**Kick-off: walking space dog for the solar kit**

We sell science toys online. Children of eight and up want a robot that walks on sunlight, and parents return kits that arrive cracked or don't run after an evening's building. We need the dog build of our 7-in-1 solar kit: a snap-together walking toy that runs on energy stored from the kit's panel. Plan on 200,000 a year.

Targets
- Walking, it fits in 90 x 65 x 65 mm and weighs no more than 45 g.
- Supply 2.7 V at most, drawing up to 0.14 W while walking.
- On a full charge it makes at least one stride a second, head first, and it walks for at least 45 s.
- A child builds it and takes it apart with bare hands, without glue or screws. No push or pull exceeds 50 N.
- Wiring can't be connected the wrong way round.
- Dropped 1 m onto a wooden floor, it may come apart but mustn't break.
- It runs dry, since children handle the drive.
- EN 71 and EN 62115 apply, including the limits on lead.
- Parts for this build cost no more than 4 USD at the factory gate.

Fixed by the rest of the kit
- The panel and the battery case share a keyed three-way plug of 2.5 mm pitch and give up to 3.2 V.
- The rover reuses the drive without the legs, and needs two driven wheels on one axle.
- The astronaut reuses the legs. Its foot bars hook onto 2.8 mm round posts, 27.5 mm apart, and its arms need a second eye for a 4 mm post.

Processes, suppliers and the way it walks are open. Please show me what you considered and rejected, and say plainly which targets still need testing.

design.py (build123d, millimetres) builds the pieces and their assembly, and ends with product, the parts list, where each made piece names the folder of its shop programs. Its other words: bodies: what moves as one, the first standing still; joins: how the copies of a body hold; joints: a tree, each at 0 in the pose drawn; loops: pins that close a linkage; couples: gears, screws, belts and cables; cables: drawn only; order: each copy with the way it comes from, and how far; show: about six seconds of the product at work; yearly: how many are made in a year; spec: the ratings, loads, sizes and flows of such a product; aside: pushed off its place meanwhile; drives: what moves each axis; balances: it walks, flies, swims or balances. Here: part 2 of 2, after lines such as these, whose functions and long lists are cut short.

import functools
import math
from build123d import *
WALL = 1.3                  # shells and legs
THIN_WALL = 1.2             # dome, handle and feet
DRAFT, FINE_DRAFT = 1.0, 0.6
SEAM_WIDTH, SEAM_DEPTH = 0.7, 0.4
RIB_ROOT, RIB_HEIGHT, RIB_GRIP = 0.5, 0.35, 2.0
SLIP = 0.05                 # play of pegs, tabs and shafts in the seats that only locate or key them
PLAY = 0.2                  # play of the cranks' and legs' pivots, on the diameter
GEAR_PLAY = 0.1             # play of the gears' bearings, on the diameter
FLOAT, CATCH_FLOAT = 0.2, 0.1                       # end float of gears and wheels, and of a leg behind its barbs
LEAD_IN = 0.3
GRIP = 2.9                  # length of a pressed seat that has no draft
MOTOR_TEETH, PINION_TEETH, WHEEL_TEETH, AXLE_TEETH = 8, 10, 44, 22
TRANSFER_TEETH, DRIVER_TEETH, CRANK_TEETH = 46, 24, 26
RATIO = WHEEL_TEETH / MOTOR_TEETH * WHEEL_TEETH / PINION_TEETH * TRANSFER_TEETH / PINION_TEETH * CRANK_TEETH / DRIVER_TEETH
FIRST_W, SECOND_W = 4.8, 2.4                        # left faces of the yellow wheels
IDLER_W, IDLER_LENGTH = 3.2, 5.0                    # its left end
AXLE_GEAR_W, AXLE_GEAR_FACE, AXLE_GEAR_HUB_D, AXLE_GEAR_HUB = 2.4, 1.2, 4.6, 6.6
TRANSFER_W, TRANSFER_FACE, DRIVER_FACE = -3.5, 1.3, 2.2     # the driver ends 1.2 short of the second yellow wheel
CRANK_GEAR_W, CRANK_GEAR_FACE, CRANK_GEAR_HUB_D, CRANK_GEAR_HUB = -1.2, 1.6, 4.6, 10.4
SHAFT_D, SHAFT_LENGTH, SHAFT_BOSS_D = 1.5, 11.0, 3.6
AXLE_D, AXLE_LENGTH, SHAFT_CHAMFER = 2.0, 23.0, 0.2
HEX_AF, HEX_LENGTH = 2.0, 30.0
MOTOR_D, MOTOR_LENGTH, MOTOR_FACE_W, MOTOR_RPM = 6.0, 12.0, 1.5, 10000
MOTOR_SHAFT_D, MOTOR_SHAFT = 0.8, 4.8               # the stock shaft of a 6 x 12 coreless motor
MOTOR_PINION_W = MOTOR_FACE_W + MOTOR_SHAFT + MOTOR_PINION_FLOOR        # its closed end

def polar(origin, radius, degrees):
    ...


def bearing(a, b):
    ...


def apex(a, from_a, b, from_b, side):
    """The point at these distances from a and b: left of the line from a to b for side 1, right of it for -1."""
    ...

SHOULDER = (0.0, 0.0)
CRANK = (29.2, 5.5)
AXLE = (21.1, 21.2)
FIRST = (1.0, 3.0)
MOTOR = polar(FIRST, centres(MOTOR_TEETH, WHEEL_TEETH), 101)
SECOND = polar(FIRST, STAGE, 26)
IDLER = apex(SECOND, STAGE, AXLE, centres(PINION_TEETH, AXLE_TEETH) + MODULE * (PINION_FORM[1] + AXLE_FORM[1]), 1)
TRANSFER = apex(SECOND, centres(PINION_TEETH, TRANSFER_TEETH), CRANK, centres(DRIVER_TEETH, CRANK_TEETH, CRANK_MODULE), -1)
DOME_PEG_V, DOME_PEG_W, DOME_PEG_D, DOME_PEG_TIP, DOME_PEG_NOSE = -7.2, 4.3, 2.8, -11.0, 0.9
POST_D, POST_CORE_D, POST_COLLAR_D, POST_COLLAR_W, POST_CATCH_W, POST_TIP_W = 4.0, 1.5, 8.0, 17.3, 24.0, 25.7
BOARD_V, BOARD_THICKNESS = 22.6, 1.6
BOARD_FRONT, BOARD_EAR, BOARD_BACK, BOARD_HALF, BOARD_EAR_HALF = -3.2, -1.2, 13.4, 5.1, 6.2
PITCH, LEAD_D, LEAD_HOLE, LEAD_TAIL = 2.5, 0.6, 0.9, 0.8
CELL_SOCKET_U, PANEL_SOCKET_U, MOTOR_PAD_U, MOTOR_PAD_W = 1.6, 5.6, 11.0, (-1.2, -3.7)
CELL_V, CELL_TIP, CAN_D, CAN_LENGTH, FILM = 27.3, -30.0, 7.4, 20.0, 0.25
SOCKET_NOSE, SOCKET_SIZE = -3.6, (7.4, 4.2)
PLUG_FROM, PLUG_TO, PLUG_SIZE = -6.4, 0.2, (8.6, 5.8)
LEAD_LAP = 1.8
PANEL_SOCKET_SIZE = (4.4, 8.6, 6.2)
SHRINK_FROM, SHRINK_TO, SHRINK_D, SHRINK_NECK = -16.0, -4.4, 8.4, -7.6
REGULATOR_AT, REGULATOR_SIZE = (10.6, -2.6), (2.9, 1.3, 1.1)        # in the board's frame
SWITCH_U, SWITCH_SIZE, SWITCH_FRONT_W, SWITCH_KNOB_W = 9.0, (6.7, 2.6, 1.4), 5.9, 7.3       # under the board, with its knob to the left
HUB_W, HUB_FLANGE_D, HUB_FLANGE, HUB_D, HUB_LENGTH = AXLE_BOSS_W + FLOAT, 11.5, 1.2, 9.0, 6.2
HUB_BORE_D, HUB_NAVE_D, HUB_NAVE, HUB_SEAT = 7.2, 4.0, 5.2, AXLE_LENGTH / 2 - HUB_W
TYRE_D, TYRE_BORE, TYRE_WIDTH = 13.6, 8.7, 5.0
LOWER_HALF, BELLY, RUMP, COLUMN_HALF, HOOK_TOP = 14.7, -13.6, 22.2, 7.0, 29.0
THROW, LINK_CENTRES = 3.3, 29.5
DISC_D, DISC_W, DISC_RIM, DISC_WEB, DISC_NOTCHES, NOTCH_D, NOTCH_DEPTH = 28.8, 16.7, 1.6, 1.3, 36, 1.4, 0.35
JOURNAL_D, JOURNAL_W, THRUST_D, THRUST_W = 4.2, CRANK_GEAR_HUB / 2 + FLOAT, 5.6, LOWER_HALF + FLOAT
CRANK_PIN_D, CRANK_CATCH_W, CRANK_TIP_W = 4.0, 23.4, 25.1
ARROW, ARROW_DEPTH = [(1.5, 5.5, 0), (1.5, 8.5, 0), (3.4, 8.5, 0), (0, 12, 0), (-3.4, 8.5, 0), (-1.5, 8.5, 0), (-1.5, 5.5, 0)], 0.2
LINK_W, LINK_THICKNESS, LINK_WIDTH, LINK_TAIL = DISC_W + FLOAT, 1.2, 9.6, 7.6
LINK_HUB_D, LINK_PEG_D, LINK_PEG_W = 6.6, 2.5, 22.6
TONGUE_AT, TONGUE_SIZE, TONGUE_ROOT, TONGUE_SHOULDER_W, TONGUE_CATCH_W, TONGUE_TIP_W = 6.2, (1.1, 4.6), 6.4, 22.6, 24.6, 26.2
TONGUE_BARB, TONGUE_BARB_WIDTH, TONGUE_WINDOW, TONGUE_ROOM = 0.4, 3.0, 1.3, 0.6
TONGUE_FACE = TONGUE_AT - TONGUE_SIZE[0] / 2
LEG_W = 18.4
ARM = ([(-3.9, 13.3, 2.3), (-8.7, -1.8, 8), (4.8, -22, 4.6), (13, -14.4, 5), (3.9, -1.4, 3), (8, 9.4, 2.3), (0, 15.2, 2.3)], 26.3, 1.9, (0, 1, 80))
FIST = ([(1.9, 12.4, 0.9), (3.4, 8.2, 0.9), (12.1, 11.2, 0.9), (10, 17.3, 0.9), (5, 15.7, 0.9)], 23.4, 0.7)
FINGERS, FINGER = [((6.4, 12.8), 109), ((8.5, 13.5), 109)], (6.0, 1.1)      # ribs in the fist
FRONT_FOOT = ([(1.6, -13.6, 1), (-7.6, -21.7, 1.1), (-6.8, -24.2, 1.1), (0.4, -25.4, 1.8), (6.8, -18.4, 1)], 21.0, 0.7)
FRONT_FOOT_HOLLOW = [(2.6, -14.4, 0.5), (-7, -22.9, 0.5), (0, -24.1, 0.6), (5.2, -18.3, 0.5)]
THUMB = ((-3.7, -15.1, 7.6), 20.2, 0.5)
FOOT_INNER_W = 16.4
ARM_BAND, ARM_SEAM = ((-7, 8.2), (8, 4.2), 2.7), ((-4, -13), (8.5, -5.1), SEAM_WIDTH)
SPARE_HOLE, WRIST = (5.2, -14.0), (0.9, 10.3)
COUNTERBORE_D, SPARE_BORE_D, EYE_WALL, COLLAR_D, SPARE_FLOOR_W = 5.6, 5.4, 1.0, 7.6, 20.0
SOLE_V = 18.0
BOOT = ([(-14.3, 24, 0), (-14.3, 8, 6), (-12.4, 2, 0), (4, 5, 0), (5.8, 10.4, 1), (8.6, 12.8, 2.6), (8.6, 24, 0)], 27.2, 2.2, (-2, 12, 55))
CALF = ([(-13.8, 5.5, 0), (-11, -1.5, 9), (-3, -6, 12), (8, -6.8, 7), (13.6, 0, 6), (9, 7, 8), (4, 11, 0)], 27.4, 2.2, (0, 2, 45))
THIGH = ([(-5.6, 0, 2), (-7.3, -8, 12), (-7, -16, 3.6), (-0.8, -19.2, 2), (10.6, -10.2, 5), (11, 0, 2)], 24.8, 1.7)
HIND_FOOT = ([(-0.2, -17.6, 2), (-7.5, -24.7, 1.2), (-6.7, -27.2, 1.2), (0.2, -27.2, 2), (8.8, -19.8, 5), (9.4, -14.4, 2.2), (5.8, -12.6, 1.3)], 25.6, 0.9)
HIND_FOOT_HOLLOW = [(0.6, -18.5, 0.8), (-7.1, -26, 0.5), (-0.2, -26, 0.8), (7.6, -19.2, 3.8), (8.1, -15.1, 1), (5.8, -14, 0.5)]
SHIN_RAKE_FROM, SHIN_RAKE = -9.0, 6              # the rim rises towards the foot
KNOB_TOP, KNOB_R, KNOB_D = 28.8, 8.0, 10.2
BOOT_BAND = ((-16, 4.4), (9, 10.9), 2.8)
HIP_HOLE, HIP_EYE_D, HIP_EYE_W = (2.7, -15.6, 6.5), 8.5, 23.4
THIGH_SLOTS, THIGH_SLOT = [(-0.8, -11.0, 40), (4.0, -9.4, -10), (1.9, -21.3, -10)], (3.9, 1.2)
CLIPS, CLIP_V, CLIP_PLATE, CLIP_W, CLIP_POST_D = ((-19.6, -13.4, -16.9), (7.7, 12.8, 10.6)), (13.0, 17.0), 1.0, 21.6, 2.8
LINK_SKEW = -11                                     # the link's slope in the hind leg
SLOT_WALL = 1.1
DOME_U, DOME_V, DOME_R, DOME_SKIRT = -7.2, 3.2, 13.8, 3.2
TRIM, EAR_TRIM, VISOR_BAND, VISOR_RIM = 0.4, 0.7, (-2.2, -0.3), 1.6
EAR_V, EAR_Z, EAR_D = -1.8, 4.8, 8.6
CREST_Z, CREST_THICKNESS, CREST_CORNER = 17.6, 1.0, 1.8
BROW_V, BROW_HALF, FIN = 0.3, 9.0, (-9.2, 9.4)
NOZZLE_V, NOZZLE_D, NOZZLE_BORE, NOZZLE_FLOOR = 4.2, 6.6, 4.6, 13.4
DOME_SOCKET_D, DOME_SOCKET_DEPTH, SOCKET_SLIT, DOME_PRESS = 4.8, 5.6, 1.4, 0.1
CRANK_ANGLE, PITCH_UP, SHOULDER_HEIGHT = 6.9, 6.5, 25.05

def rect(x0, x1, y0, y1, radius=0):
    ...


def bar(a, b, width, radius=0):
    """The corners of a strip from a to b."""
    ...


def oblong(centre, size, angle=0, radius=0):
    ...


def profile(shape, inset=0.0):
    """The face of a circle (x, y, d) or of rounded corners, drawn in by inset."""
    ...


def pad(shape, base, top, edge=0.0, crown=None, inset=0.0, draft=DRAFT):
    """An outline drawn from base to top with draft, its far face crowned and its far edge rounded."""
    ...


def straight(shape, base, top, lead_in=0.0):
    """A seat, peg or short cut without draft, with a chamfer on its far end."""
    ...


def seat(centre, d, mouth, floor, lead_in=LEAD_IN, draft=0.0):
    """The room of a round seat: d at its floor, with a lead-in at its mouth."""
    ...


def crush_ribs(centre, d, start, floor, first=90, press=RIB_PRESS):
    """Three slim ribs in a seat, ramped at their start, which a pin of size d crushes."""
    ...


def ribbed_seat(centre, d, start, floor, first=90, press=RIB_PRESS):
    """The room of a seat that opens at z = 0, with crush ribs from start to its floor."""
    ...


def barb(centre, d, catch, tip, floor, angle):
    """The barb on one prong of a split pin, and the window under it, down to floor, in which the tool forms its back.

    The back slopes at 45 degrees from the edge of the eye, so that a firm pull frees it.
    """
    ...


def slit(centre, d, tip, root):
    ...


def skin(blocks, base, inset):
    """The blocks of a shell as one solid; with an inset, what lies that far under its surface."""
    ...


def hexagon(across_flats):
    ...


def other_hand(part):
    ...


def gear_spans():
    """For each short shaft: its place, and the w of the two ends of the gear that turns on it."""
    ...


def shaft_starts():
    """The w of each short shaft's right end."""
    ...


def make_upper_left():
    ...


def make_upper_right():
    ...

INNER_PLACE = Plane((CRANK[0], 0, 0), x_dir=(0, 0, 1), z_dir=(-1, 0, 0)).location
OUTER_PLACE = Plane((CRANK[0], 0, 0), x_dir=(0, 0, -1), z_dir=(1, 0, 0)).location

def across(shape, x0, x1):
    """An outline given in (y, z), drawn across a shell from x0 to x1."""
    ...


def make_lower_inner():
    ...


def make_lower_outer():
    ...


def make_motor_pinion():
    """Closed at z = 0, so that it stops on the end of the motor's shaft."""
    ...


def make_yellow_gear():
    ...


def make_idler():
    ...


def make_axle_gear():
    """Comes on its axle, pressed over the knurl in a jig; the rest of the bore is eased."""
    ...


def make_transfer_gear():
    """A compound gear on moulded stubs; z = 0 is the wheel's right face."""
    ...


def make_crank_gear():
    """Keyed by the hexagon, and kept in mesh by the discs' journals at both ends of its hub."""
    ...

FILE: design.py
def round_shaft(d, length):
    with BuildPart() as shaft:
        Cylinder(d / 2, length, align=(Align.CENTER, Align.CENTER, Align.MIN))
        chamfer(shaft.edges().filter_by(GeomType.CIRCLE), SHAFT_CHAMFER)
    return shaft.part


def make_gear_shaft():
    return round_shaft(SHAFT_D, SHAFT_LENGTH)


def make_axle():
    return round_shaft(AXLE_D, AXLE_LENGTH)


def make_hex_shaft():
    with BuildPart() as shaft:
        add(straight(hexagon(HEX_AF), 0, HEX_LENGTH))
    return shaft.part


# ================================================================ wheels
def make_hub():
    """Pushed on by hand; its three crush ribs hold over ten times the axle's stall torque."""
    with BuildPart() as hub:
        add(straight((0, 0, HUB_FLANGE_D), 0, HUB_FLANGE))
        add(pad((0, 0, HUB_D + 0.1), HUB_FLANGE, HUB_LENGTH, LEAD_IN, draft=FINE_DRAFT))
        add(pad((0, 0, HUB_BORE_D), HUB_LENGTH, HUB_FLANGE), mode=Mode.SUBTRACT)
        add(pad((0, 0, HUB_NAVE_D), HUB_FLANGE, HUB_NAVE, 1.2))
        add(ribbed_seat((0, 0), AXLE_D, HUB_SEAT - RIB_GRIP, HUB_SEAT), mode=Mode.SUBTRACT)
    return hub.part


def make_tyre():
    with BuildPart() as tyre:
        with BuildSketch():
            Circle(TYRE_D / 2)
            Circle(TYRE_BORE / 2, mode=Mode.SUBTRACT)
        extrude(amount=TYRE_WIDTH)
    return tyre.part


# ================================================================ cranks, links and legs
def crank_barbs():
    return [barb((THROW, 0), CRANK_PIN_D, CRANK_CATCH_W + CATCH_FLOAT, CRANK_TIP_W, THRUST_W - 0.9, angle) for angle in (90, -90)]


def make_crank_disc():
    """The pin stands square to the arrow: with both arrows the same way, the two pins are half a turn apart."""
    pin, back = (THROW, 0), DISC_W - DISC_RIM
    with BuildPart() as disc:
        add(straight((0, 0, DISC_D), back, DISC_W, LEAD_IN))
        with BuildSketch(Plane.XY.offset(back)):        # milled rim
            with PolarLocations((DISC_D + NOTCH_D) / 2 - NOTCH_DEPTH, DISC_NOTCHES, 180 / DISC_NOTCHES):
                Circle(NOTCH_D / 2)
        extrude(amount=DISC_RIM, mode=Mode.SUBTRACT)
        add(straight((0, 0, DISC_D - 3), back, DISC_W - DISC_WEB), mode=Mode.SUBTRACT)
        add(straight(ARROW, DISC_W - ARROW_DEPTH, DISC_W), mode=Mode.SUBTRACT)

        # journal with the hexagon socket
        add(straight((0, 0, THRUST_D), DISC_W - DISC_WEB, THRUST_W))
        add(straight((0, 0, JOURNAL_D), THRUST_W, LOWER_HALF - WALL - 0.4))
        add(pad((0, 0, JOURNAL_D), LOWER_HALF - WALL - 0.4, JOURNAL_W, LEAD_IN, draft=FINE_DRAFT))
        add(straight(hexagon(HEX_AF + SLIP), JOURNAL_W, HEX_LENGTH / 2), mode=Mode.SUBTRACT)
        add(crush_ribs((0, 0), HEX_AF, HEX_LENGTH / 2 - GRIP, HEX_LENGTH / 2))
        add(seat((0, 0), HEX_AF - 0.3, JOURNAL_W, JOURNAL_W + 1, 0.5), mode=Mode.SUBTRACT)

        # split crank pin
        add(pad((*pin, CRANK_PIN_D), DISC_W, CRANK_TIP_W, LEAD_IN, draft=FINE_DRAFT))
        for hook, window in crank_barbs():
            add(hook)
            add(window, mode=Mode.SUBTRACT)
        add(slit(pin, CRANK_PIN_D, CRANK_TIP_W, DISC_W + 0.6), mode=Mode.SUBTRACT)
    return disc.part


def tongue_barbs():
    """The inward barb of each tongue, and the window in the link through which the core forms its back, which slopes at 45 degrees."""
    x, half, crest = TONGUE_FACE, TONGUE_BARB_WIDTH / 2, TONGUE_CATCH_W + TONGUE_BARB
    outline = [(x + 0.2, TONGUE_CATCH_W - 0.2, 0), (x + 0.2, TONGUE_TIP_W, 0), (x - TONGUE_BARB, crest + 0.2, 0), (x - TONGUE_BARB, TONGUE_CATCH_W - 0.2, 0)]
    hook = straight(outline, -half, half).moved(Plane.XZ.location)
    with BuildPart() as window:
        add(pad(rect(x - TONGUE_WINDOW, x + 0.1, -half - 0.2, half + 0.2), LINK_W, crest + 0.1, draft=FINE_DRAFT))
        split(bisect_by=Plane((x, 0, TONGUE_CATCH_W), z_dir=(1, 0, 1)), keep=Keep.BOTTOM)
    return [(hook.rotate(Axis.Z, angle), window.part.rotate(Axis.Z, angle)) for angle in (0, 180)]


def make_link():
    """About the crank pin, with its peg towards -x."""
    face, r = LINK_W + LINK_THICKNESS, LINK_WIDTH / 2
    with BuildPart() as link:
        add(straight([(-LINK_CENTRES - r, -r, r), (LINK_TAIL, -r, 2), (LINK_TAIL, r, 2), (-LINK_CENTRES - r, r, r)], LINK_W, face, 0.2))
        add(pad((0, 0, LINK_HUB_D), face, CRANK_CATCH_W, LEAD_IN))
        add(seat((0, 0), CRANK_PIN_D + PLAY - 0.1, LINK_W, CRANK_CATCH_W, 0.5, FINE_DRAFT), mode=Mode.SUBTRACT)
        add(pad((-LINK_CENTRES, 0, LINK_PEG_D), face, LINK_PEG_W, 0.5, draft=FINE_DRAFT))
        for side in (1, -1):            # tongues for the hind leg's slots
            add(pad(oblong((side * TONGUE_AT, 0), (TONGUE_SIZE[0] + 0.4, TONGUE_ROOT)), face, TONGUE_SHOULDER_W))
            add(straight(oblong((side * TONGUE_AT, 0), TONGUE_SIZE), TONGUE_SHOULDER_W, TONGUE_TIP_W, 0.2))
        for hook, window in tongue_barbs():
            add(hook)
            add(window, mode=Mode.SUBTRACT)
    return link.part


def strip(a, b, width):
    """The cutter for a band or seam that runs round a leg."""
    return pad(bar(a, b, width + 0.2), KNOB_TOP, LEG_W - 0.5, draft=FINE_DRAFT)


@functools.cache
def make_front_left():
    thrust = POST_COLLAR_W + CATCH_FLOAT
    with BuildPart() as leg:
        add(skin([ARM], LEG_W, 0))
        for cut in (ARM_BAND, ARM_SEAM):
            add(strip(*cut), mode=Mode.SUBTRACT)
        add(skin([ARM], LEG_W, SEAM_DEPTH))
        add(skin((FIST, FRONT_FOOT, THUMB), LEG_W, 0))
        for shape, *_ in (FRONT_FOOT, THUMB):       # foot and thumb reach in under the chest
            add(pad(shape, LEG_W, FOOT_INNER_W))
        add(skin((ARM, FIST, THUMB), FOOT_INNER_W, WALL), mode=Mode.SUBTRACT)
        add(pad(FRONT_FOOT_HOLLOW, FOOT_INNER_W, FRONT_FOOT[1] - THIN_WALL), mode=Mode.SUBTRACT)
        for centre, angle in FINGERS:
            add(pad(oblong(centre, FINGER, angle), FIST[1] - WALL / 2, LEG_W, draft=FINE_DRAFT))

        # eyes for the post (the lower one serves the astronaut), and the socket for the link's peg
        with BuildPart(mode=Mode.PRIVATE) as eyes:
            for shape in ((*SHOULDER, COLLAR_D + 0.3), (*SPARE_HOLE, SPARE_BORE_D + 2 * EYE_WALL), (*WRIST, LINK_PEG_D + 2.6)):
                add(pad(shape, KNOB_TOP, LEG_W, draft=FINE_DRAFT))
            add(skin([ARM], LEG_W, WALL / 2), mode=Mode.INTERSECT)
        add(eyes.part)
        add(pad((*SHOULDER, COLLAR_D), LEG_W, thrust))
        for place, bore, mouth, floor in ((SHOULDER, COUNTERBORE_D, thrust, POST_CATCH_W), (SPARE_HOLE, SPARE_BORE_D, LEG_W, SPARE_FLOOR_W)):
            add(seat(place, POST_D + PLAY - 0.1, mouth, floor, draft=FINE_DRAFT), mode=Mode.SUBTRACT)
            add(pad((*place, bore + 0.1), KNOB_TOP, floor, draft=FINE_DRAFT), mode=Mode.SUBTRACT)
        add(seat(WRIST, LINK_PEG_D + PLAY - 0.1, LEG_W, LINK_PEG_W + 1, draft=FINE_DRAFT), mode=Mode.SUBTRACT)
    return leg.part


def make_front_right():
    return other_hand(make_front_left())


@functools.cache
def boot_and_calf(inset):
    with BuildPart() as knob:
        with Locations((0, 0, KNOB_TOP - KNOB_R)):
            Sphere(KNOB_R - inset, rotation=(90, 0, 0))
        add(pad((0, 0, KNOB_D), KNOB_TOP - KNOB_R, KNOB_TOP + 1, inset=inset), mode=Mode.INTERSECT)
    with BuildPart() as solid:
        add(skin([BOOT], LEG_W, inset))
        split(bisect_by=Plane((0, SOLE_V - inset, LEG_W), z_dir=(0, *polar((0, 0), 1, DRAFT))), keep=Keep.BOTTOM)
        add(skin([CALF], LEG_W, inset))
        add(knob.part)
    return solid.part


@functools.cache
def hind_skin(inset):
    with BuildPart() as solid:
        add(boot_and_calf(inset))
        add(skin((THIGH, HIND_FOOT), LEG_W, inset))
    return solid.part


def shin_rake():
    """The wedge by which the hind leg's rim rises towards its foot."""
    toe = polar((SHIN_RAKE_FROM, LEG_W), 22, 180 - SHIN_RAKE)
    return across([(SHIN_RAKE_FROM, LEG_W, 0), (*toe, 0), (toe[0], LEG_W, 0)], -14, 16)


def link_slots(inward=0.0, round_about=0.0):
    """The outlines of the two slots, each with room for its tongue to spring outwards."""
    near, far = TONGUE_FACE - inward - round_about, TONGUE_FACE + TONGUE_SIZE[0] + TONGUE_ROOM + round_about
    width = TONGUE_SIZE[1] + SLIP + 2 * round_about
    return [bar(polar((0, 0), near, angle), polar((0, 0), far, angle), width) for angle in (LINK_SKEW, LINK_SKEW + 180)]


@functools.cache
def make_hind_left():
    with BuildPart() as leg:
        add(boot_and_calf(0))
        add(strip(*BOOT_BAND), mode=Mode.SUBTRACT)
        add(boot_and_calf(SEAM_DEPTH))
        add(skin((THIGH, HIND_FOOT), LEG_W, 0))
        for x0, x1, post in CLIPS:      # clips for the astronaut's foot bars
            for v in CLIP_V:
                add(pad(rect(x0, x1, v, v + CLIP_PLATE, 0.4), LEG_W, CLIP_W))
            add(straight((post, (LEG_W + CLIP_W) / 2, CLIP_POST_D), -CLIP_V[0] - CLIP_PLATE / 2, -CLIP_V[1] - CLIP_PLATE / 2).moved(Plane.XZ.location))
        add(boot_and_calf(WALL), mode=Mode.SUBTRACT)
        add(skin([THIGH], LEG_W, WALL), mode=Mode.SUBTRACT)
        add(pad(HIND_FOOT_HOLLOW, LEG_W, HIND_FOOT[1] - THIN_WALL), mode=Mode.SUBTRACT)

        # the astronaut's hip eye, and sleeves round the link's slots
        add(pad((*HIP_HOLE[:2], HIP_EYE_D), HIP_EYE_W, LEG_W))
        with BuildPart(mode=Mode.PRIVATE) as sleeves:
            add(pad((*HIP_HOLE[:2], HIP_EYE_D + 0.2), THIGH[1], HIP_EYE_W - 0.5))
            for outline in link_slots(TONGUE_BARB, SLOT_WALL):
                add(pad(outline, KNOB_TOP, TONGUE_SHOULDER_W, draft=FINE_DRAFT))
            for angle in (LINK_SKEW, LINK_SKEW + 180):      # ribs that centre the leg on the link's hub
                rib = bar(polar((0, 0), LINK_HUB_D / 2 - 0.1, angle), polar((0, 0), TONGUE_FACE - SLOT_WALL, angle), SLOT_WALL + 0.1)
                add(pad(rib, KNOB_TOP, TONGUE_SHOULDER_W - 0.6, draft=FINE_DRAFT))
            add(hind_skin(WALL / 2), mode=Mode.INTERSECT)
        add(sleeves.part)
        add(pad(HIP_HOLE, LEG_W, THIGH[1] + 1), mode=Mode.SUBTRACT)
        for slot, mouth in zip(link_slots(), link_slots(TONGUE_BARB, 0.1)):
            add(straight(slot, TONGUE_SHOULDER_W, TONGUE_CATCH_W), mode=Mode.SUBTRACT)
            add(pad(mouth, KNOB_TOP, TONGUE_CATCH_W, draft=FINE_DRAFT), mode=Mode.SUBTRACT)
        for x, y, angle in THIGH_SLOTS:
            add(straight(oblong((x, y), THIGH_SLOT, angle), THIGH[1] - 2, KNOB_TOP), mode=Mode.SUBTRACT)
        add(shin_rake(), mode=Mode.SUBTRACT)
    return leg.part


def make_hind_right():
    return other_hand(make_hind_left())


# ================================================================ dome
DOME_PLACE = Plane((DOME_U, DOME_V, 0), x_dir=(0, 0, 1), z_dir=(-1, 0, 0)).location


@functools.cache
def dome_skin(inset):
    r = DOME_R - inset
    equator = polar((0, DOME_SKIRT), r, 2)
    with BuildPart() as solid:
        with BuildSketch(Plane.XZ):
            with BuildLine():
                Polyline((0, DOME_SKIRT + r), (0, 0), (equator[0] + equator[1] * math.tan(math.radians(2)), 0), equator)
                RadiusArc(equator, (0, DOME_SKIRT + r), -r)
            make_face()
        revolve(axis=Axis.Z)
    return solid.part.rotate(Axis.Z, 60)


def crest(a, b, top):
    """A rib on the dome's crown, with rounded ends."""
    with BuildPart() as rib:
        add(pad(bar(a, b, CREST_THICKNESS + 0.1), top - 6, top, draft=FINE_DRAFT))
        fillet(rib.edges().group_by(Axis.Z)[-1].sort_by(SortBy.LENGTH)[:2], CREST_CORNER)
    return rib.part

def make_dome():
    reach, r = DOME_R + 2, EAR_D / 2
    with BuildPart() as visor:          # band over the crown, and rim under the chin
        add(pad(rect(-reach, reach, VISOR_BAND[0] - 0.1, VISOR_BAND[1] + 0.1), 0, CREST_Z + 1, draft=FINE_DRAFT))
        add(straight(rect(-reach, reach, -reach, EAR_V), 0, VISOR_RIM))
        add(dome_skin(-TRIM), mode=Mode.INTERSECT)
    with BuildPart() as ears:
        add(across([(EAR_V - r - 0.2, 0, 0), (EAR_V + r + 0.2, 0, 0), (EAR_V + r, EAR_Z + r, r - 0.2), (EAR_V - r, EAR_Z + r, r - 0.2)], -reach, reach))
        add(dome_skin(-EAR_TRIM), mode=Mode.INTERSECT)
    with BuildPart() as dome:
        add(dome_skin(0))
        add(visor.part)
        add(ears.part)
        add(crest((-BROW_HALF, BROW_V), (BROW_HALF, BROW_V), CREST_Z))
        add(crest((0, FIN[0]), (0, FIN[1]), CREST_Z - 0.1))
        add(dome_skin(THIN_WALL), mode=Mode.SUBTRACT)
        add(pad((0, NOZZLE_V, NOZZLE_D), CREST_Z - 3.2, CREST_Z + 0.2, 0.3))
        add(pad((0, NOZZLE_V, NOZZLE_D), CREST_Z - 3.2, NOZZLE_FLOOR - THIN_WALL))
        add(pad((0, NOZZLE_V, NOZZLE_BORE), CREST_Z + 1, NOZZLE_FLOOR), mode=Mode.SUBTRACT)

        # slit sockets, whose jaws spring and pinch the upper box's plain pegs on three ribs
        places = [(side * DOME_PEG_W, DOME_PEG_V - DOME_V) for side in (1, -1)]
        with BuildPart(mode=Mode.PRIVATE) as sockets:
            for place in places:
                add(pad((*place, DOME_SOCKET_D + 0.3), CREST_Z, 0, draft=FINE_DRAFT))
            add(dome_skin(THIN_WALL / 2), mode=Mode.INTERSECT)
        add(sockets.part)
        for place in places:
            add(ribbed_seat(place, DOME_PEG_D, LEAD_IN, DOME_SOCKET_DEPTH, bearing((0, 0), place), DOME_PRESS), mode=Mode.SUBTRACT)
            inward = polar(place, DOME_SOCKET_D / 2 + 0.5, bearing(place, (0, 0)))
            add(pad(bar(place, inward, SOCKET_SLIT), 0, DOME_SOCKET_DEPTH, draft=FINE_DRAFT), mode=Mode.SUBTRACT)
    return dome.part


# ================================================================ board and bought parts
BOARD_PLACE = Plane((0, BOARD_V, 0), x_dir=(1, 0, 0), z_dir=(0, 1, 0)).location     # x = u, y = -w, z up
CELL_PLACE = Plane((0, CELL_V, 0), x_dir=(0, 0, -1), z_dir=(1, 0, 0)).location      # x = -w, y up, z = u
BOARD_OUTLINE = [(BOARD_FRONT, -BOARD_HALF), (BOARD_EAR, -BOARD_HALF), (BOARD_EAR, -BOARD_EAR_HALF), (BOARD_BACK, -BOARD_EAR_HALF),
                 (BOARD_BACK, BOARD_EAR_HALF), (BOARD_EAR, BOARD_EAR_HALF), (BOARD_EAR, BOARD_HALF), (BOARD_FRONT, BOARD_HALF)]
BOARD_CORNER = 0.5
CELL_PADS = [(CELL_SOCKET_U, k * PITCH) for k in (-1, 0, 1)]
PANEL_PADS = [(PANEL_SOCKET_U, k * PITCH) for k in (-1, 0, 1)]
MOTOR_PADS = [(MOTOR_PAD_U, -w) for w in MOTOR_PAD_W]


def board_face():
    return profile([(x, y, BOARD_CORNER * (x == BOARD_EAR and abs(y) == BOARD_HALF)) for x, y in BOARD_OUTLINE])


def make_board():
    with BuildPart() as board:
        with BuildSketch():
            add(board_face())
            with Locations(*CELL_PADS, *PANEL_PADS, *MOTOR_PADS):
                Circle(LEAD_HOLE / 2, mode=Mode.SUBTRACT)
        extrude(amount=BOARD_THICKNESS)
    return board.part


def make_cell_socket():
    """Three-way right-angle socket, 2.5 mm pitch, in the board's frame."""
    (width, height), middle = SOCKET_SIZE, CELL_V - BOARD_V
    with BuildPart() as socket:
        add(straight(oblong((0, middle), SOCKET_SIZE), CELL_SOCKET_U + 1.2, SOCKET_NOSE, LEAD_IN).moved(Plane.YZ.location))
        add(straight(rect(PLUG_TO, CELL_SOCKET_U + 1.2, -width / 2, width / 2), BOARD_THICKNESS, middle))
        for x, y in CELL_PADS:
            add(straight((x, y, LEAD_D), BOARD_THICKNESS, -LEAD_TAIL))
            add(across(oblong((y, middle), (LEAD_D, LEAD_D)), SOCKET_NOSE, PLUG_TO), mode=Mode.SUBTRACT)
    return socket.part


def make_panel_socket():
    """Three-way upright header, 2.5 mm pitch, in the board's frame."""
    length, width, height = PANEL_SOCKET_SIZE
    top = BOARD_THICKNESS + height
    with BuildPart() as socket:
        add(straight(oblong((PANEL_SOCKET_U, 0), (length, width)), BOARD_THICKNESS, top))
        add(straight(oblong((PANEL_SOCKET_U, 0), (length - 1.2, width - 1.2)), BOARD_THICKNESS + 1.5, top), mode=Mode.SUBTRACT)
        add(straight(oblong((PANEL_SOCKET_U + length / 2, 0), (2, 3)), top - 3, top), mode=Mode.SUBTRACT)       # keyway
        for x, y in PANEL_PADS:
            add(straight((x, y, LEAD_D), top - 1, -LEAD_TAIL))
    return socket.part


def make_regulator():
    """Shunt regulator in a SOT-23 case, in the board's frame."""
    (x, y), (length, width, height) = REGULATOR_AT, REGULATOR_SIZE
    with BuildPart() as regulator:
        add(straight(oblong((x, y), (length, width)), BOARD_THICKNESS, BOARD_THICKNESS + height))
        for along, out in ((-0.95, -0.9), (0.95, -0.9), (0, 0.9)):
            add(straight(oblong((x + along, y + out), (0.4, 0.6)), BOARD_THICKNESS, BOARD_THICKNESS + 0.15))
    return regulator.part


def make_switch():
    """Side slide switch under the board, in the board's frame; its knob is drawn in the forward position."""
    length, depth, height = SWITCH_SIZE
    with BuildPart() as switch:
        add(straight(rect(SWITCH_U - length / 2, SWITCH_U + length / 2, -SWITCH_FRONT_W, depth - SWITCH_FRONT_W), 0, -height))
        add(straight(rect(SWITCH_U - 1.4, SWITCH_U - 0.1, -SWITCH_KNOB_W, 0.5 - SWITCH_FRONT_W), -0.3, 0.3 - height))
    return switch.part


def cell_leads():
    """The capacitor's two leads, which are soldered into the back of its plug."""
    return [straight((side * PITCH / 2, 0, LEAD_D), CELL_TIP + CAN_LENGTH, PLUG_FROM + LEAD_LAP) for side in (1, -1)]


def make_cell_can():
    """The 8 x 20 capacitor without its film, with the scored vent in its end."""
    with BuildPart() as can:
        add(straight((0, 0, CAN_D), CELL_TIP + CAN_LENGTH, CELL_TIP + FILM, 0.4))
        for k in range(3):
            add(straight(bar((0, 0), polar((0, 0), CAN_D / 2 - 1, 90 + 120 * k), 0.25), CELL_TIP, CELL_TIP + FILM + 0.2), mode=Mode.SUBTRACT)
        add(cell_leads())
    return can.part


def make_cell_plug():
    """Three-way shrouded header, 2.5 mm pitch: plus in the middle, so that it goes in either way up."""
    with BuildPart() as plug:
        add(straight(oblong((0, 0), PLUG_SIZE, 0, 0.5), PLUG_FROM, PLUG_TO))
        add(straight(oblong((0, 0), [size - 0.04 for size in SOCKET_SIZE]), SOCKET_NOSE - 0.2, PLUG_TO), mode=Mode.SUBTRACT)
        for k in (-1, 0, 1):
            add(straight(oblong((k * PITCH, 0), (LEAD_D, LEAD_D)), SOCKET_NOSE - 0.2, PLUG_TO - 1))
        add(cell_leads(), mode=Mode.SUBTRACT)
    return plug.part


def make_cell_sleeve():
    """The capacitor's film, and the shrink tube that ties it to its plug."""
    can_end, film_d = CELL_TIP + CAN_LENGTH, CAN_D + 2 * FILM
    outer = [size + 2 * FILM for size in PLUG_SIZE]
    with BuildPart() as sleeve:
        add(pad((0, 0, film_d), SHRINK_FROM + 1, CELL_TIP, 0.6, draft=0))
        add(pad((0, 0, SHRINK_D), can_end - 1, SHRINK_FROM, 0.2, draft=0))
        sections = [(can_end - 1, (SHRINK_D, SHRINK_D), SHRINK_D / 2 - 0.05), (can_end + 0.4, (SHRINK_D - 0.3, SHRINK_D - 0.5), 3.7),
                    (SHRINK_NECK, (outer[0] - 1.2, outer[1] - 0.3), 1.9), (PLUG_FROM, outer, 0.75)]
        loft([profile(oblong((0, 0), size, 0, radius)).moved(Location((0, 0, z))) for z, size, radius in sections])
        add(straight(oblong((0, 0), outer, 0, 0.75), PLUG_FROM, SHRINK_TO))
        add(straight((0, 0, CAN_D), can_end, CELL_TIP + FILM, 0.4), mode=Mode.SUBTRACT)
        add(straight((0, 0, CAN_D - 1.8), CELL_TIP, CELL_TIP + 1), mode=Mode.SUBTRACT)
        add(straight(oblong((0, 0), (6, 4), 0, 1.5), can_end, PLUG_FROM), mode=Mode.SUBTRACT)
        add(straight(oblong((0, 0), PLUG_SIZE, 0, 0.5), PLUG_FROM, SHRINK_TO), mode=Mode.SUBTRACT)
    return sleeve.part


def make_motor():
    """Coreless motor 6 x 12, its face on z = 0."""
    with BuildPart() as can:
        add(straight((0, 0, MOTOR_D), 0, -MOTOR_LENGTH, 0.2))
        add(straight((0, 0, 2.4), 0, 0.6))
        add(straight((0, 0, MOTOR_SHAFT_D + 0.04), 0.6, 1 - MOTOR_LENGTH), mode=Mode.SUBTRACT)
    return can.part


def make_motor_shaft():
    with BuildPart() as shaft:
        add(straight((0, 0, MOTOR_SHAFT_D), 1.1 - MOTOR_LENGTH, MOTOR_SHAFT, 0.1))
    return shaft.part


STANCE = Location((0, 0, SHOULDER_HEIGHT)) * Rotation(0, PITCH_UP, 0) * Rotation(90, 0, 0)
FLIP = Rotation(180, 0, 0)


def at(place, w=0.0, angle=0.0):
    return STANCE * Location((*place, w), angle)


def spot(place, w=0.0):
    return [round(value, 3) for value in at(place, w).position]


def way(u, v, w):
    return [round(value, 5) for value in (STANCE * Location((u, v, w))).position - STANCE.position]


def linkage(crank_angle):
    """One side's crank pin and wrist pin, and the angles of its link and front leg."""
    pin = polar(CRANK, THROW, crank_angle)
    wrist = apex(SHOULDER, math.hypot(*WRIST), pin, LINK_CENTRES, 1)
    return pin, wrist, bearing(wrist, pin), bearing(SHOULDER, wrist) - bearing(SHOULDER, WRIST)


def meshed(place, teeth, mate, mate_teeth, mate_angle):
    """The angle at which a gear's teeth lie in the gaps of its mate."""
    line = bearing(mate, place)
    return line + 180 + 180 / teeth - (mate_angle - line) * mate_teeth / teeth


LEFT_PIN, LEFT_WRIST, LEFT_LINK, LEFT_SWING = linkage(CRANK_ANGLE)
RIGHT_PIN, RIGHT_WRIST, RIGHT_LINK, RIGHT_SWING = linkage(CRANK_ANGLE + 180)
TRANSFER_ANGLE = meshed(TRANSFER, DRIVER_TEETH, CRANK, CRANK_TEETH, CRANK_ANGLE)
SECOND_ANGLE = meshed(SECOND, PINION_TEETH, TRANSFER, TRANSFER_TEETH, TRANSFER_ANGLE)
FIRST_ANGLE = meshed(FIRST, PINION_TEETH, SECOND, WHEEL_TEETH, SECOND_ANGLE)
MOTOR_ANGLE = meshed(MOTOR, MOTOR_TEETH, FIRST, WHEEL_TEETH, FIRST_ANGLE)
IDLER_ANGLE = meshed(IDLER, PINION_TEETH, SECOND, WHEEL_TEETH, SECOND_ANGLE)
AXLE_ANGLE = meshed(AXLE, AXLE_TEETH, IDLER, PINION_TEETH, IDLER_ANGLE)

if __name__ == "__main__":
    yellow, shaft, hub, tyre, disc, link = make_yellow_gear(), make_gear_shaft(), make_hub(), make_tyre(), make_crank_disc(), make_link()
    assembly = Compound(children=[
        STANCE * make_upper_right(),  # Upper half right-1
        STANCE * make_upper_left(),  # Upper half left-1
        STANCE * INNER_PLACE * make_lower_inner(),  # Lower shell inner-1
        STANCE * OUTER_PLACE * make_lower_outer(),  # Lower shell outer-1
        STANCE * DOME_PLACE * make_dome(),  # Dome-1
        STANCE * BOARD_PLACE * make_board(),  # Board-1
        STANCE * BOARD_PLACE * make_cell_socket(),  # Cell socket-1
        STANCE * BOARD_PLACE * make_panel_socket(),  # Panel socket-1
        STANCE * BOARD_PLACE * make_regulator(),  # Regulator-1
        STANCE * BOARD_PLACE * make_switch(),  # Switch-1
        STANCE * CELL_PLACE * make_cell_can(),  # Cell capacitor-1
        STANCE * CELL_PLACE * make_cell_plug(),  # Cell plug-1
        STANCE * CELL_PLACE * make_cell_sleeve(),  # Cell sleeve-1
        at(MOTOR, MOTOR_FACE_W) * make_motor(),  # Motor-1
        at(MOTOR, MOTOR_FACE_W) * make_motor_shaft(),  # Motor shaft-1
        at(MOTOR, MOTOR_PINION_W, MOTOR_ANGLE) * FLIP * make_motor_pinion(),  # Motor pinion-1
        *[at(place, start) * shaft for (place, _, _), start in zip(gear_spans(), shaft_starts())],  # Gear shaft
        at(FIRST, FIRST_W, FIRST_ANGLE) * FLIP * yellow,  # Yellow gear-1
        at(SECOND, SECOND_W, SECOND_ANGLE) * FLIP * yellow,  # Yellow gear-2
        at(IDLER, IDLER_W, IDLER_ANGLE) * FLIP * make_idler(),  # Blue pinion-1
        at(AXLE, -AXLE_LENGTH / 2) * make_axle(),  # Axle-1
        at(AXLE, AXLE_GEAR_W, AXLE_ANGLE) * FLIP * make_axle_gear(),  # Axle gear-1
        at(AXLE, HUB_W) * hub,  # Hub-1
        at(AXLE, -HUB_W) * FLIP * hub,  # Hub-2
        at(AXLE, HUB_W + HUB_FLANGE) * tyre,  # Tyre-1
        at(AXLE, -HUB_W - HUB_FLANGE) * FLIP * tyre,  # Tyre-2
        at(TRANSFER, TRANSFER_W, TRANSFER_ANGLE) * make_transfer_gear(),  # Transfer gear-1
        at(CRANK, CRANK_GEAR_W, CRANK_ANGLE) * make_crank_gear(),  # Crank gear-1
        at(CRANK, -HEX_LENGTH / 2, CRANK_ANGLE) * make_hex_shaft(),  # Hex shaft-1
        at(CRANK, 0, CRANK_ANGLE) * disc,  # Crank disc-1
        at(CRANK, 0, CRANK_ANGLE + 180) * FLIP * disc,  # Crank disc-2
        at(LEFT_PIN, 0, LEFT_LINK) * link,  # Link-1
        at(RIGHT_PIN, 0, RIGHT_LINK) * FLIP * link,  # Link-2
        at(LEFT_PIN, 0, LEFT_LINK - LINK_SKEW) * make_hind_left(),  # Hind leg left-1
        at(RIGHT_PIN, 0, RIGHT_LINK - LINK_SKEW) * make_hind_right(),  # Hind leg right-1
        at(SHOULDER, 0, LEFT_SWING) * make_front_left(),  # Front leg left-1
        at(SHOULDER, 0, RIGHT_SWING) * make_front_right(),  # Front leg right-1
    ])

WHITE, DARK = "#eceaee plastic", "#38383b plastic"
ACROSS, LEFT, RIGHT, AFT, AHEAD, UP = way(0, 0, 1), way(0, 0, 1), way(0, 0, -1), way(1, 0, 0), way(-1, 0, 0), way(0, 1, 0)
CELL = "storage cell: capacitor 3.3 F 2.7 V 8 x 20 with 3-way plug, sleeved"
# The cranks turn the same way as the motor, and this sense walks the dog head first
MOTOR_UNIT = "coreless DC motor 6 x 12, shaft 0.8, 1.2 V 10000 rpm, anticlockwise seen from the shaft end with the red lead on plus"


def moulded(folder, finish, material="ABS"):
    return {"folder": folder, "material": material, "finish": finish}


def hinge(name, on, moves, place, w):
    return {"name": name, "type": "hinge", "on": on, "moves": moves, "at": spot(place, w), "axis": ACROSS}


def mesh(follows, drive, follower_teeth, driver_teeth, *between):
    return {"follows": follows, "drive": drive, "ratio": -driver_teeth / follower_teeth, "between": list(between)}


def motor_lead(pad_w, offset, finish):
    u, v = MOTOR[0], MOTOR[1] + offset
    back = MOTOR_FACE_W - MOTOR_LENGTH
    points = [((MOTOR_PAD_U, BOARD_V), pad_w, (0, -1, 0)), ((7.6 + offset, 18.2), -6.4 + offset, (-0.4, -0.6, -0.7)), ((5.2, v), -11.0 + offset, (-0.7, 0, -0.7)),
              ((u + 2, v), back - 2.2, (-1, 0, 0)), ((u, v), back, (0, 0, 1))]
    return {"d": 0.6, "finish": finish, "through": [["body", spot(place, w), way(*direction)] for place, w, direction in points]}


product = {
    "name": "Solar space robot 7-in-1 kit, built as the Space Dog",
    "yearly": 200000,
    "pieces": {
        "Upper half right": moulded("upper_half_right", WHITE),
        "Upper half left": moulded("upper_half_left", WHITE),
        "Lower shell inner": moulded("lower_shell_inner", WHITE),
        "Lower shell outer": moulded("lower_shell_outer", WHITE),
        "Front leg left": moulded("front_leg_left", WHITE),
        "Front leg right": moulded("front_leg_right", WHITE),
        "Hind leg left": moulded("hind_leg_left", WHITE),
        "Hind leg right": moulded("hind_leg_right", WHITE),
        "Hub": moulded("hub", WHITE),
        "Dome": moulded("dome", DARK),
        "Crank disc": moulded("crank_disc", DARK),
        "Link": moulded("link", DARK),
        "Transfer gear": moulded("transfer_gear", DARK, "acetal (POM)"),      # ABS does not fill teeth this fine
        "Crank gear": moulded("crank_gear", DARK, "acetal (POM)"),            # ABS does not fill teeth this fine
        "Motor pinion": moulded("motor_pinion", "white plastic", "acetal (POM)"),
        "Yellow gear": moulded("yellow_gear", "#e8c020 plastic", "acetal (POM)"),
        "Blue pinion": moulded("blue_pinion", "#2a6fd6 plastic", "acetal (POM)"),
        "Axle gear": moulded("axle_gear", "#b8b8b8 plastic", "acetal (POM)"),
        "Tyre": {"folder": "tyre", "material": "foam", "finish": "black rubber"},
        "Gear shaft": {"folder": "gear_shaft", "material": "cold-heading steel C10C", "finish": "nickel"},
        "Axle": {"folder": "axle", "material": "cold-heading steel C10C", "finish": "nickel"},
        "Hex shaft": {"folder": "hex_shaft", "material": "cold-heading steel C10C", "finish": "nickel"},
        "Board": {"folder": "board", "material": "FR4", "finish": "green plastic"},
        "Cell socket": {"bought": "socket 3-way 2.5 mm right-angle, 3 A", "material": "PA6", "finish": "white plastic", "grams": 0.3},
        "Panel socket": {"bought": "header 3-way 2.5 mm upright, 3 A", "material": "PA6", "finish": "white plastic", "grams": 0.3},
        "Regulator": {"bought": "adjustable shunt regulator SOT-23, 0.5 %, 0.1 A, set to 2.65 V", "material": "FR4", "finish": DARK, "grams": 0.01},     # FR4 is the nearest to its epoxy case
        "Switch": {"bought": "side slide switch, surface-mount, 6.7 x 2.6 x 1.4, 0.3 A", "material": "steel", "finish": "nickel", "grams": 0.1},
        "Cell capacitor": {"bought": CELL, "material": "aluminium", "finish": "aluminium", "grams": 1.5},
        "Cell plug": {"bought": CELL, "material": "PA6", "finish": "white plastic", "grams": 0.3},
        "Cell sleeve": {"bought": CELL, "material": "PVC", "finish": "#1f2fc4 plastic", "grams": 0.3},
        "Motor": {"bought": MOTOR_UNIT, "material": "steel", "finish": "nickel", "grams": 1.3},
        "Motor shaft": {"bought": MOTOR_UNIT, "material": "steel", "finish": "steel", "grams": 0.06},
    },
    "bodies": {
        "body": ["Upper half right-1"],
        "rotor": ["Motor shaft-1", "Motor pinion-1"],
        "first gear": ["Yellow gear-1"],
        "second gear": ["Yellow gear-2"],
        "idler": ["Blue pinion-1"],
        "wheels": ["Axle-1", "Axle gear-1", "Hub-1", "Hub-2", "Tyre-1", "Tyre-2"],
        "transfer gear": ["Transfer gear-1"],
        "crank": ["Hex shaft-1", "Crank gear-1", "Crank disc-1", "Crank disc-2"],
        "left hind leg": ["Hind leg left-1", "Link-1"],
        "right hind leg": ["Hind leg right-1", "Link-2"],
        "left front leg": ["Front leg left-1"],
        "right front leg": ["Front leg right-1"],
    },
    "joins": [
        ["Upper half left-1", "Upper half right-1", "press"],
        ["Lower shell outer-1", "Lower shell inner-1", "snap"],
        ["Lower shell inner-1", "Upper half left-1", "snap"],       # a sprung tab on each half, and the hook behind their ridge
        ["Lower shell inner-1", "Upper half right-1", "snap"],
        ["Dome-1", "Upper half left-1", "press"],
        ["Dome-1", "Upper half right-1", "press"],
        ["Motor-1", "Upper half right-1", "press"],
        ["Cell socket-1", "Board-1", "solder"],
        ["Panel socket-1", "Board-1", "solder"],
        ["Regulator-1", "Board-1", "solder"],
        ["Switch-1", "Board-1", "solder"],
        ["Cell plug-1", "Cell socket-1", "press"],      # plugged in, and held by the friction of its contacts
        ["Motor pinion-1", "Motor shaft-1", "press"],
        ["Axle gear-1", "Axle-1", "press"],
        ["Crank gear-1", "Hex shaft-1", "press"],
        *[[f"Hub-{k}", "Axle-1", "press"] for k in (1, 2)],
        *[[f"Tyre-{k}", f"Hub-{k}", "press"] for k in (1, 2)],      # stretched on
        *[[f"Crank disc-{k}", "Hex shaft-1", "press"] for k in (1, 2)],
        ["Link-1", "Hind leg left-1", "snap"],
        ["Link-2", "Hind leg right-1", "snap"],
        ["Link-1", "Crank disc-1", "snap"],
        ["Link-2", "Crank disc-2", "snap"],
        ["Front leg left-1", "Upper half left-1", "snap"],
        ["Front leg right-1", "Upper half right-1", "snap"],
    ],
    "joints": [
        hinge("crank", "body", "crank", CRANK, 0),
        hinge("transfer gear", "body", "transfer gear", TRANSFER, 0),
        hinge("second gear", "body", "second gear", SECOND, 0),
        hinge("first gear", "body", "first gear", FIRST, 2),
        hinge("rotor", "body", "rotor", MOTOR, 0),
        hinge("idler", "body", "idler", IDLER, 0),
        hinge("wheels", "body", "wheels", AXLE, 0),
        hinge("left hip", "crank", "left hind leg", LEFT_PIN, LEG_W + 1),
        hinge("right hip", "crank", "right hind leg", RIGHT_PIN, -LEG_W - 1),
        hinge("left shoulder", "body", "left front leg", SHOULDER, LEG_W + 1),
        hinge("right shoulder", "body", "right front leg", SHOULDER, -LEG_W - 1),
    ],
    "loops": [
        {"between": ["left hind leg", "left front leg"], "at": spot(LEFT_WRIST, LEG_W + 2), "axis": ACROSS},
        {"between": ["right hind leg", "right front leg"], "at": spot(RIGHT_WRIST, -LEG_W - 2), "axis": ACROSS},
    ],
    "couples": [
        mesh("transfer gear", "crank", DRIVER_TEETH, CRANK_TEETH, "Transfer gear-1", "Crank gear-1"),
        mesh("second gear", "transfer gear", PINION_TEETH, TRANSFER_TEETH, "Yellow gear-2", "Transfer gear-1"),
        mesh("first gear", "second gear", PINION_TEETH, WHEEL_TEETH, "Yellow gear-1", "Yellow gear-2"),
        mesh("rotor", "first gear", MOTOR_TEETH, WHEEL_TEETH, "Motor pinion-1", "Yellow gear-1"),
        mesh("idler", "second gear", PINION_TEETH, WHEEL_TEETH, "Blue pinion-1", "Yellow gear-2"),
        mesh("wheels", "idler", AXLE_TEETH, PINION_TEETH, "Axle gear-1", "Blue pinion-1"),
    ],
    # The motor gives 0.04 mN m at 50 mA, and stalled 0.18 on a full cell and 0.09 at 2.1 V; the four stages pass on two thirds of it.
    # Walking asks about 1.2 mN m. The speed is that on a full cell, and falls as the cell runs down.
    "drives": [{"joint": "crank", "by": ["Motor-1", "Motor shaft-1"], "rated": 0.003, "peak": 0.007, "speed": round(6 * MOTOR_RPM / RATIO), "brake": False}],
    "balances": True,       # it walks, rocking from one diagonal pair of feet to the other; it has no balance control
    # Supply: the cell on the front socket (2.7 V falling to 1.9 V; 25 to 50 mA for 50 to 100 s, 0.2 A stalled). Two 1 A diodes on the board
    # drop 1.4 to 1.5 V, so the motor gets 1.2 to 1.3 V at most, through the red and the black lead. The kit's panel or AAA case (3 to 3.2 V)
    # on the top socket feeds the cell's side of that dropper through 10 ohms and a Schottky diode: it charges the cell with
    # 0.3 A at most, and takes nothing back in the shade. The shunt regulator across the cell holds it at 2.6 to 2.7 V. The slide switch lies
    # between the dropper and the red lead, so that the cell can fill with the motor stopped. There is no driver or sensor.
    "cables": [motor_lead(MOTOR_PAD_W[0], 0.4, "red plastic"), motor_lead(MOTOR_PAD_W[1], -0.4, "black plastic")],
    "order": [
        {"put": ["Upper half right-1"]},
        {"put": ["Gear shaft-1", "Gear shaft-2", "Gear shaft-3"], "from": LEFT, "travel": 20},
        {"group": "motor", "steps": [{"put": ["Motor-1", "Motor shaft-1"]}, {"put": ["Motor pinion-1"], "from": LEFT, "travel": 10}]},
        {"put": ["@motor"], "from": LEFT, "travel": 25},
        {"group": "board", "steps": [{"put": ["Board-1"]}, {"put": ["Cell socket-1", "Panel socket-1"], "from": UP, "travel": 10},
                                      {"put": ["Regulator-1"], "from": UP, "travel": 10}, {"put": ["Switch-1"], "from": way(0, -1, 0), "travel": 10}]},
        {"put": ["@board"], "from": LEFT, "travel": 25},        # board and motor come wired, and go in together
        {"put": ["Yellow gear-2"], "from": LEFT, "travel": 20},
        {"put": ["Yellow gear-1"], "from": LEFT, "travel": 20},
        {"put": ["Blue pinion-1"], "from": LEFT, "travel": 20},
        {"group": "axle", "steps": [{"put": ["Axle-1"]}, {"put": ["Axle gear-1"], "from": LEFT, "travel": 20}]},
        {"put": ["@axle"], "from": LEFT, "travel": 25},
        {"put": ["Upper half left-1"], "from": LEFT, "travel": 25},
        {"put": ["Hub-1"], "from": LEFT, "travel": 20},
        {"put": ["Tyre-1"], "from": LEFT, "travel": 20},
        {"put": ["Hub-2"], "from": RIGHT, "travel": 20},
        {"put": ["Tyre-2"], "from": RIGHT, "travel": 20},
        {"group": "crank shaft", "steps": [{"put": ["Hex shaft-1"]}, {"put": ["Crank gear-1"], "from": LEFT, "travel": 25}]},
        {"group": "lower box", "steps": [
            {"put": ["Lower shell inner-1"]},
            {"put": ["Transfer gear-1"], "from": AFT, "travel": 30},
            {"put": ["@crank shaft"], "from": AFT, "travel": 25},
            {"put": ["Lower shell outer-1"], "from": AFT, "travel": 25},
            {"put": ["Crank disc-1"], "from": LEFT, "travel": 15},
            {"put": ["Crank disc-2"], "from": RIGHT, "travel": 15}]},
        {"put": ["@lower box"], "from": AFT, "travel": 30, "aside": {"Yellow gear-2": way(0, (GEAR_PLAY + SLIP) / 2, 0)}},
        {"group": "left hind leg", "steps": [{"put": ["Link-1"]}, {"put": ["Hind leg left-1"], "from": LEFT, "travel": 15}]},
        {"put": ["@left hind leg"], "from": LEFT, "travel": 15},
        {"group": "right hind leg", "steps": [{"put": ["Link-2"]}, {"put": ["Hind leg right-1"], "from": RIGHT, "travel": 15}]},
        {"put": ["@right hind leg"], "from": RIGHT, "travel": 15},
        {"put": ["Front leg left-1"], "from": LEFT, "travel": 15},
        {"put": ["Front leg right-1"], "from": RIGHT, "travel": 15},
        {"put": ["Dome-1"], "from": AHEAD, "travel": 15},
        {"put": ["Cell capacitor-1", "Cell plug-1", "Cell sleeve-1"], "from": AHEAD, "travel": 30},
    ],
    "show": [{"move": {"crank": 2160}, "seconds": 6, "steady": True}],
    "spec": {"size": [75, None, None], "grams": 36, "volts": 2.7, "watts": 0.14},
}
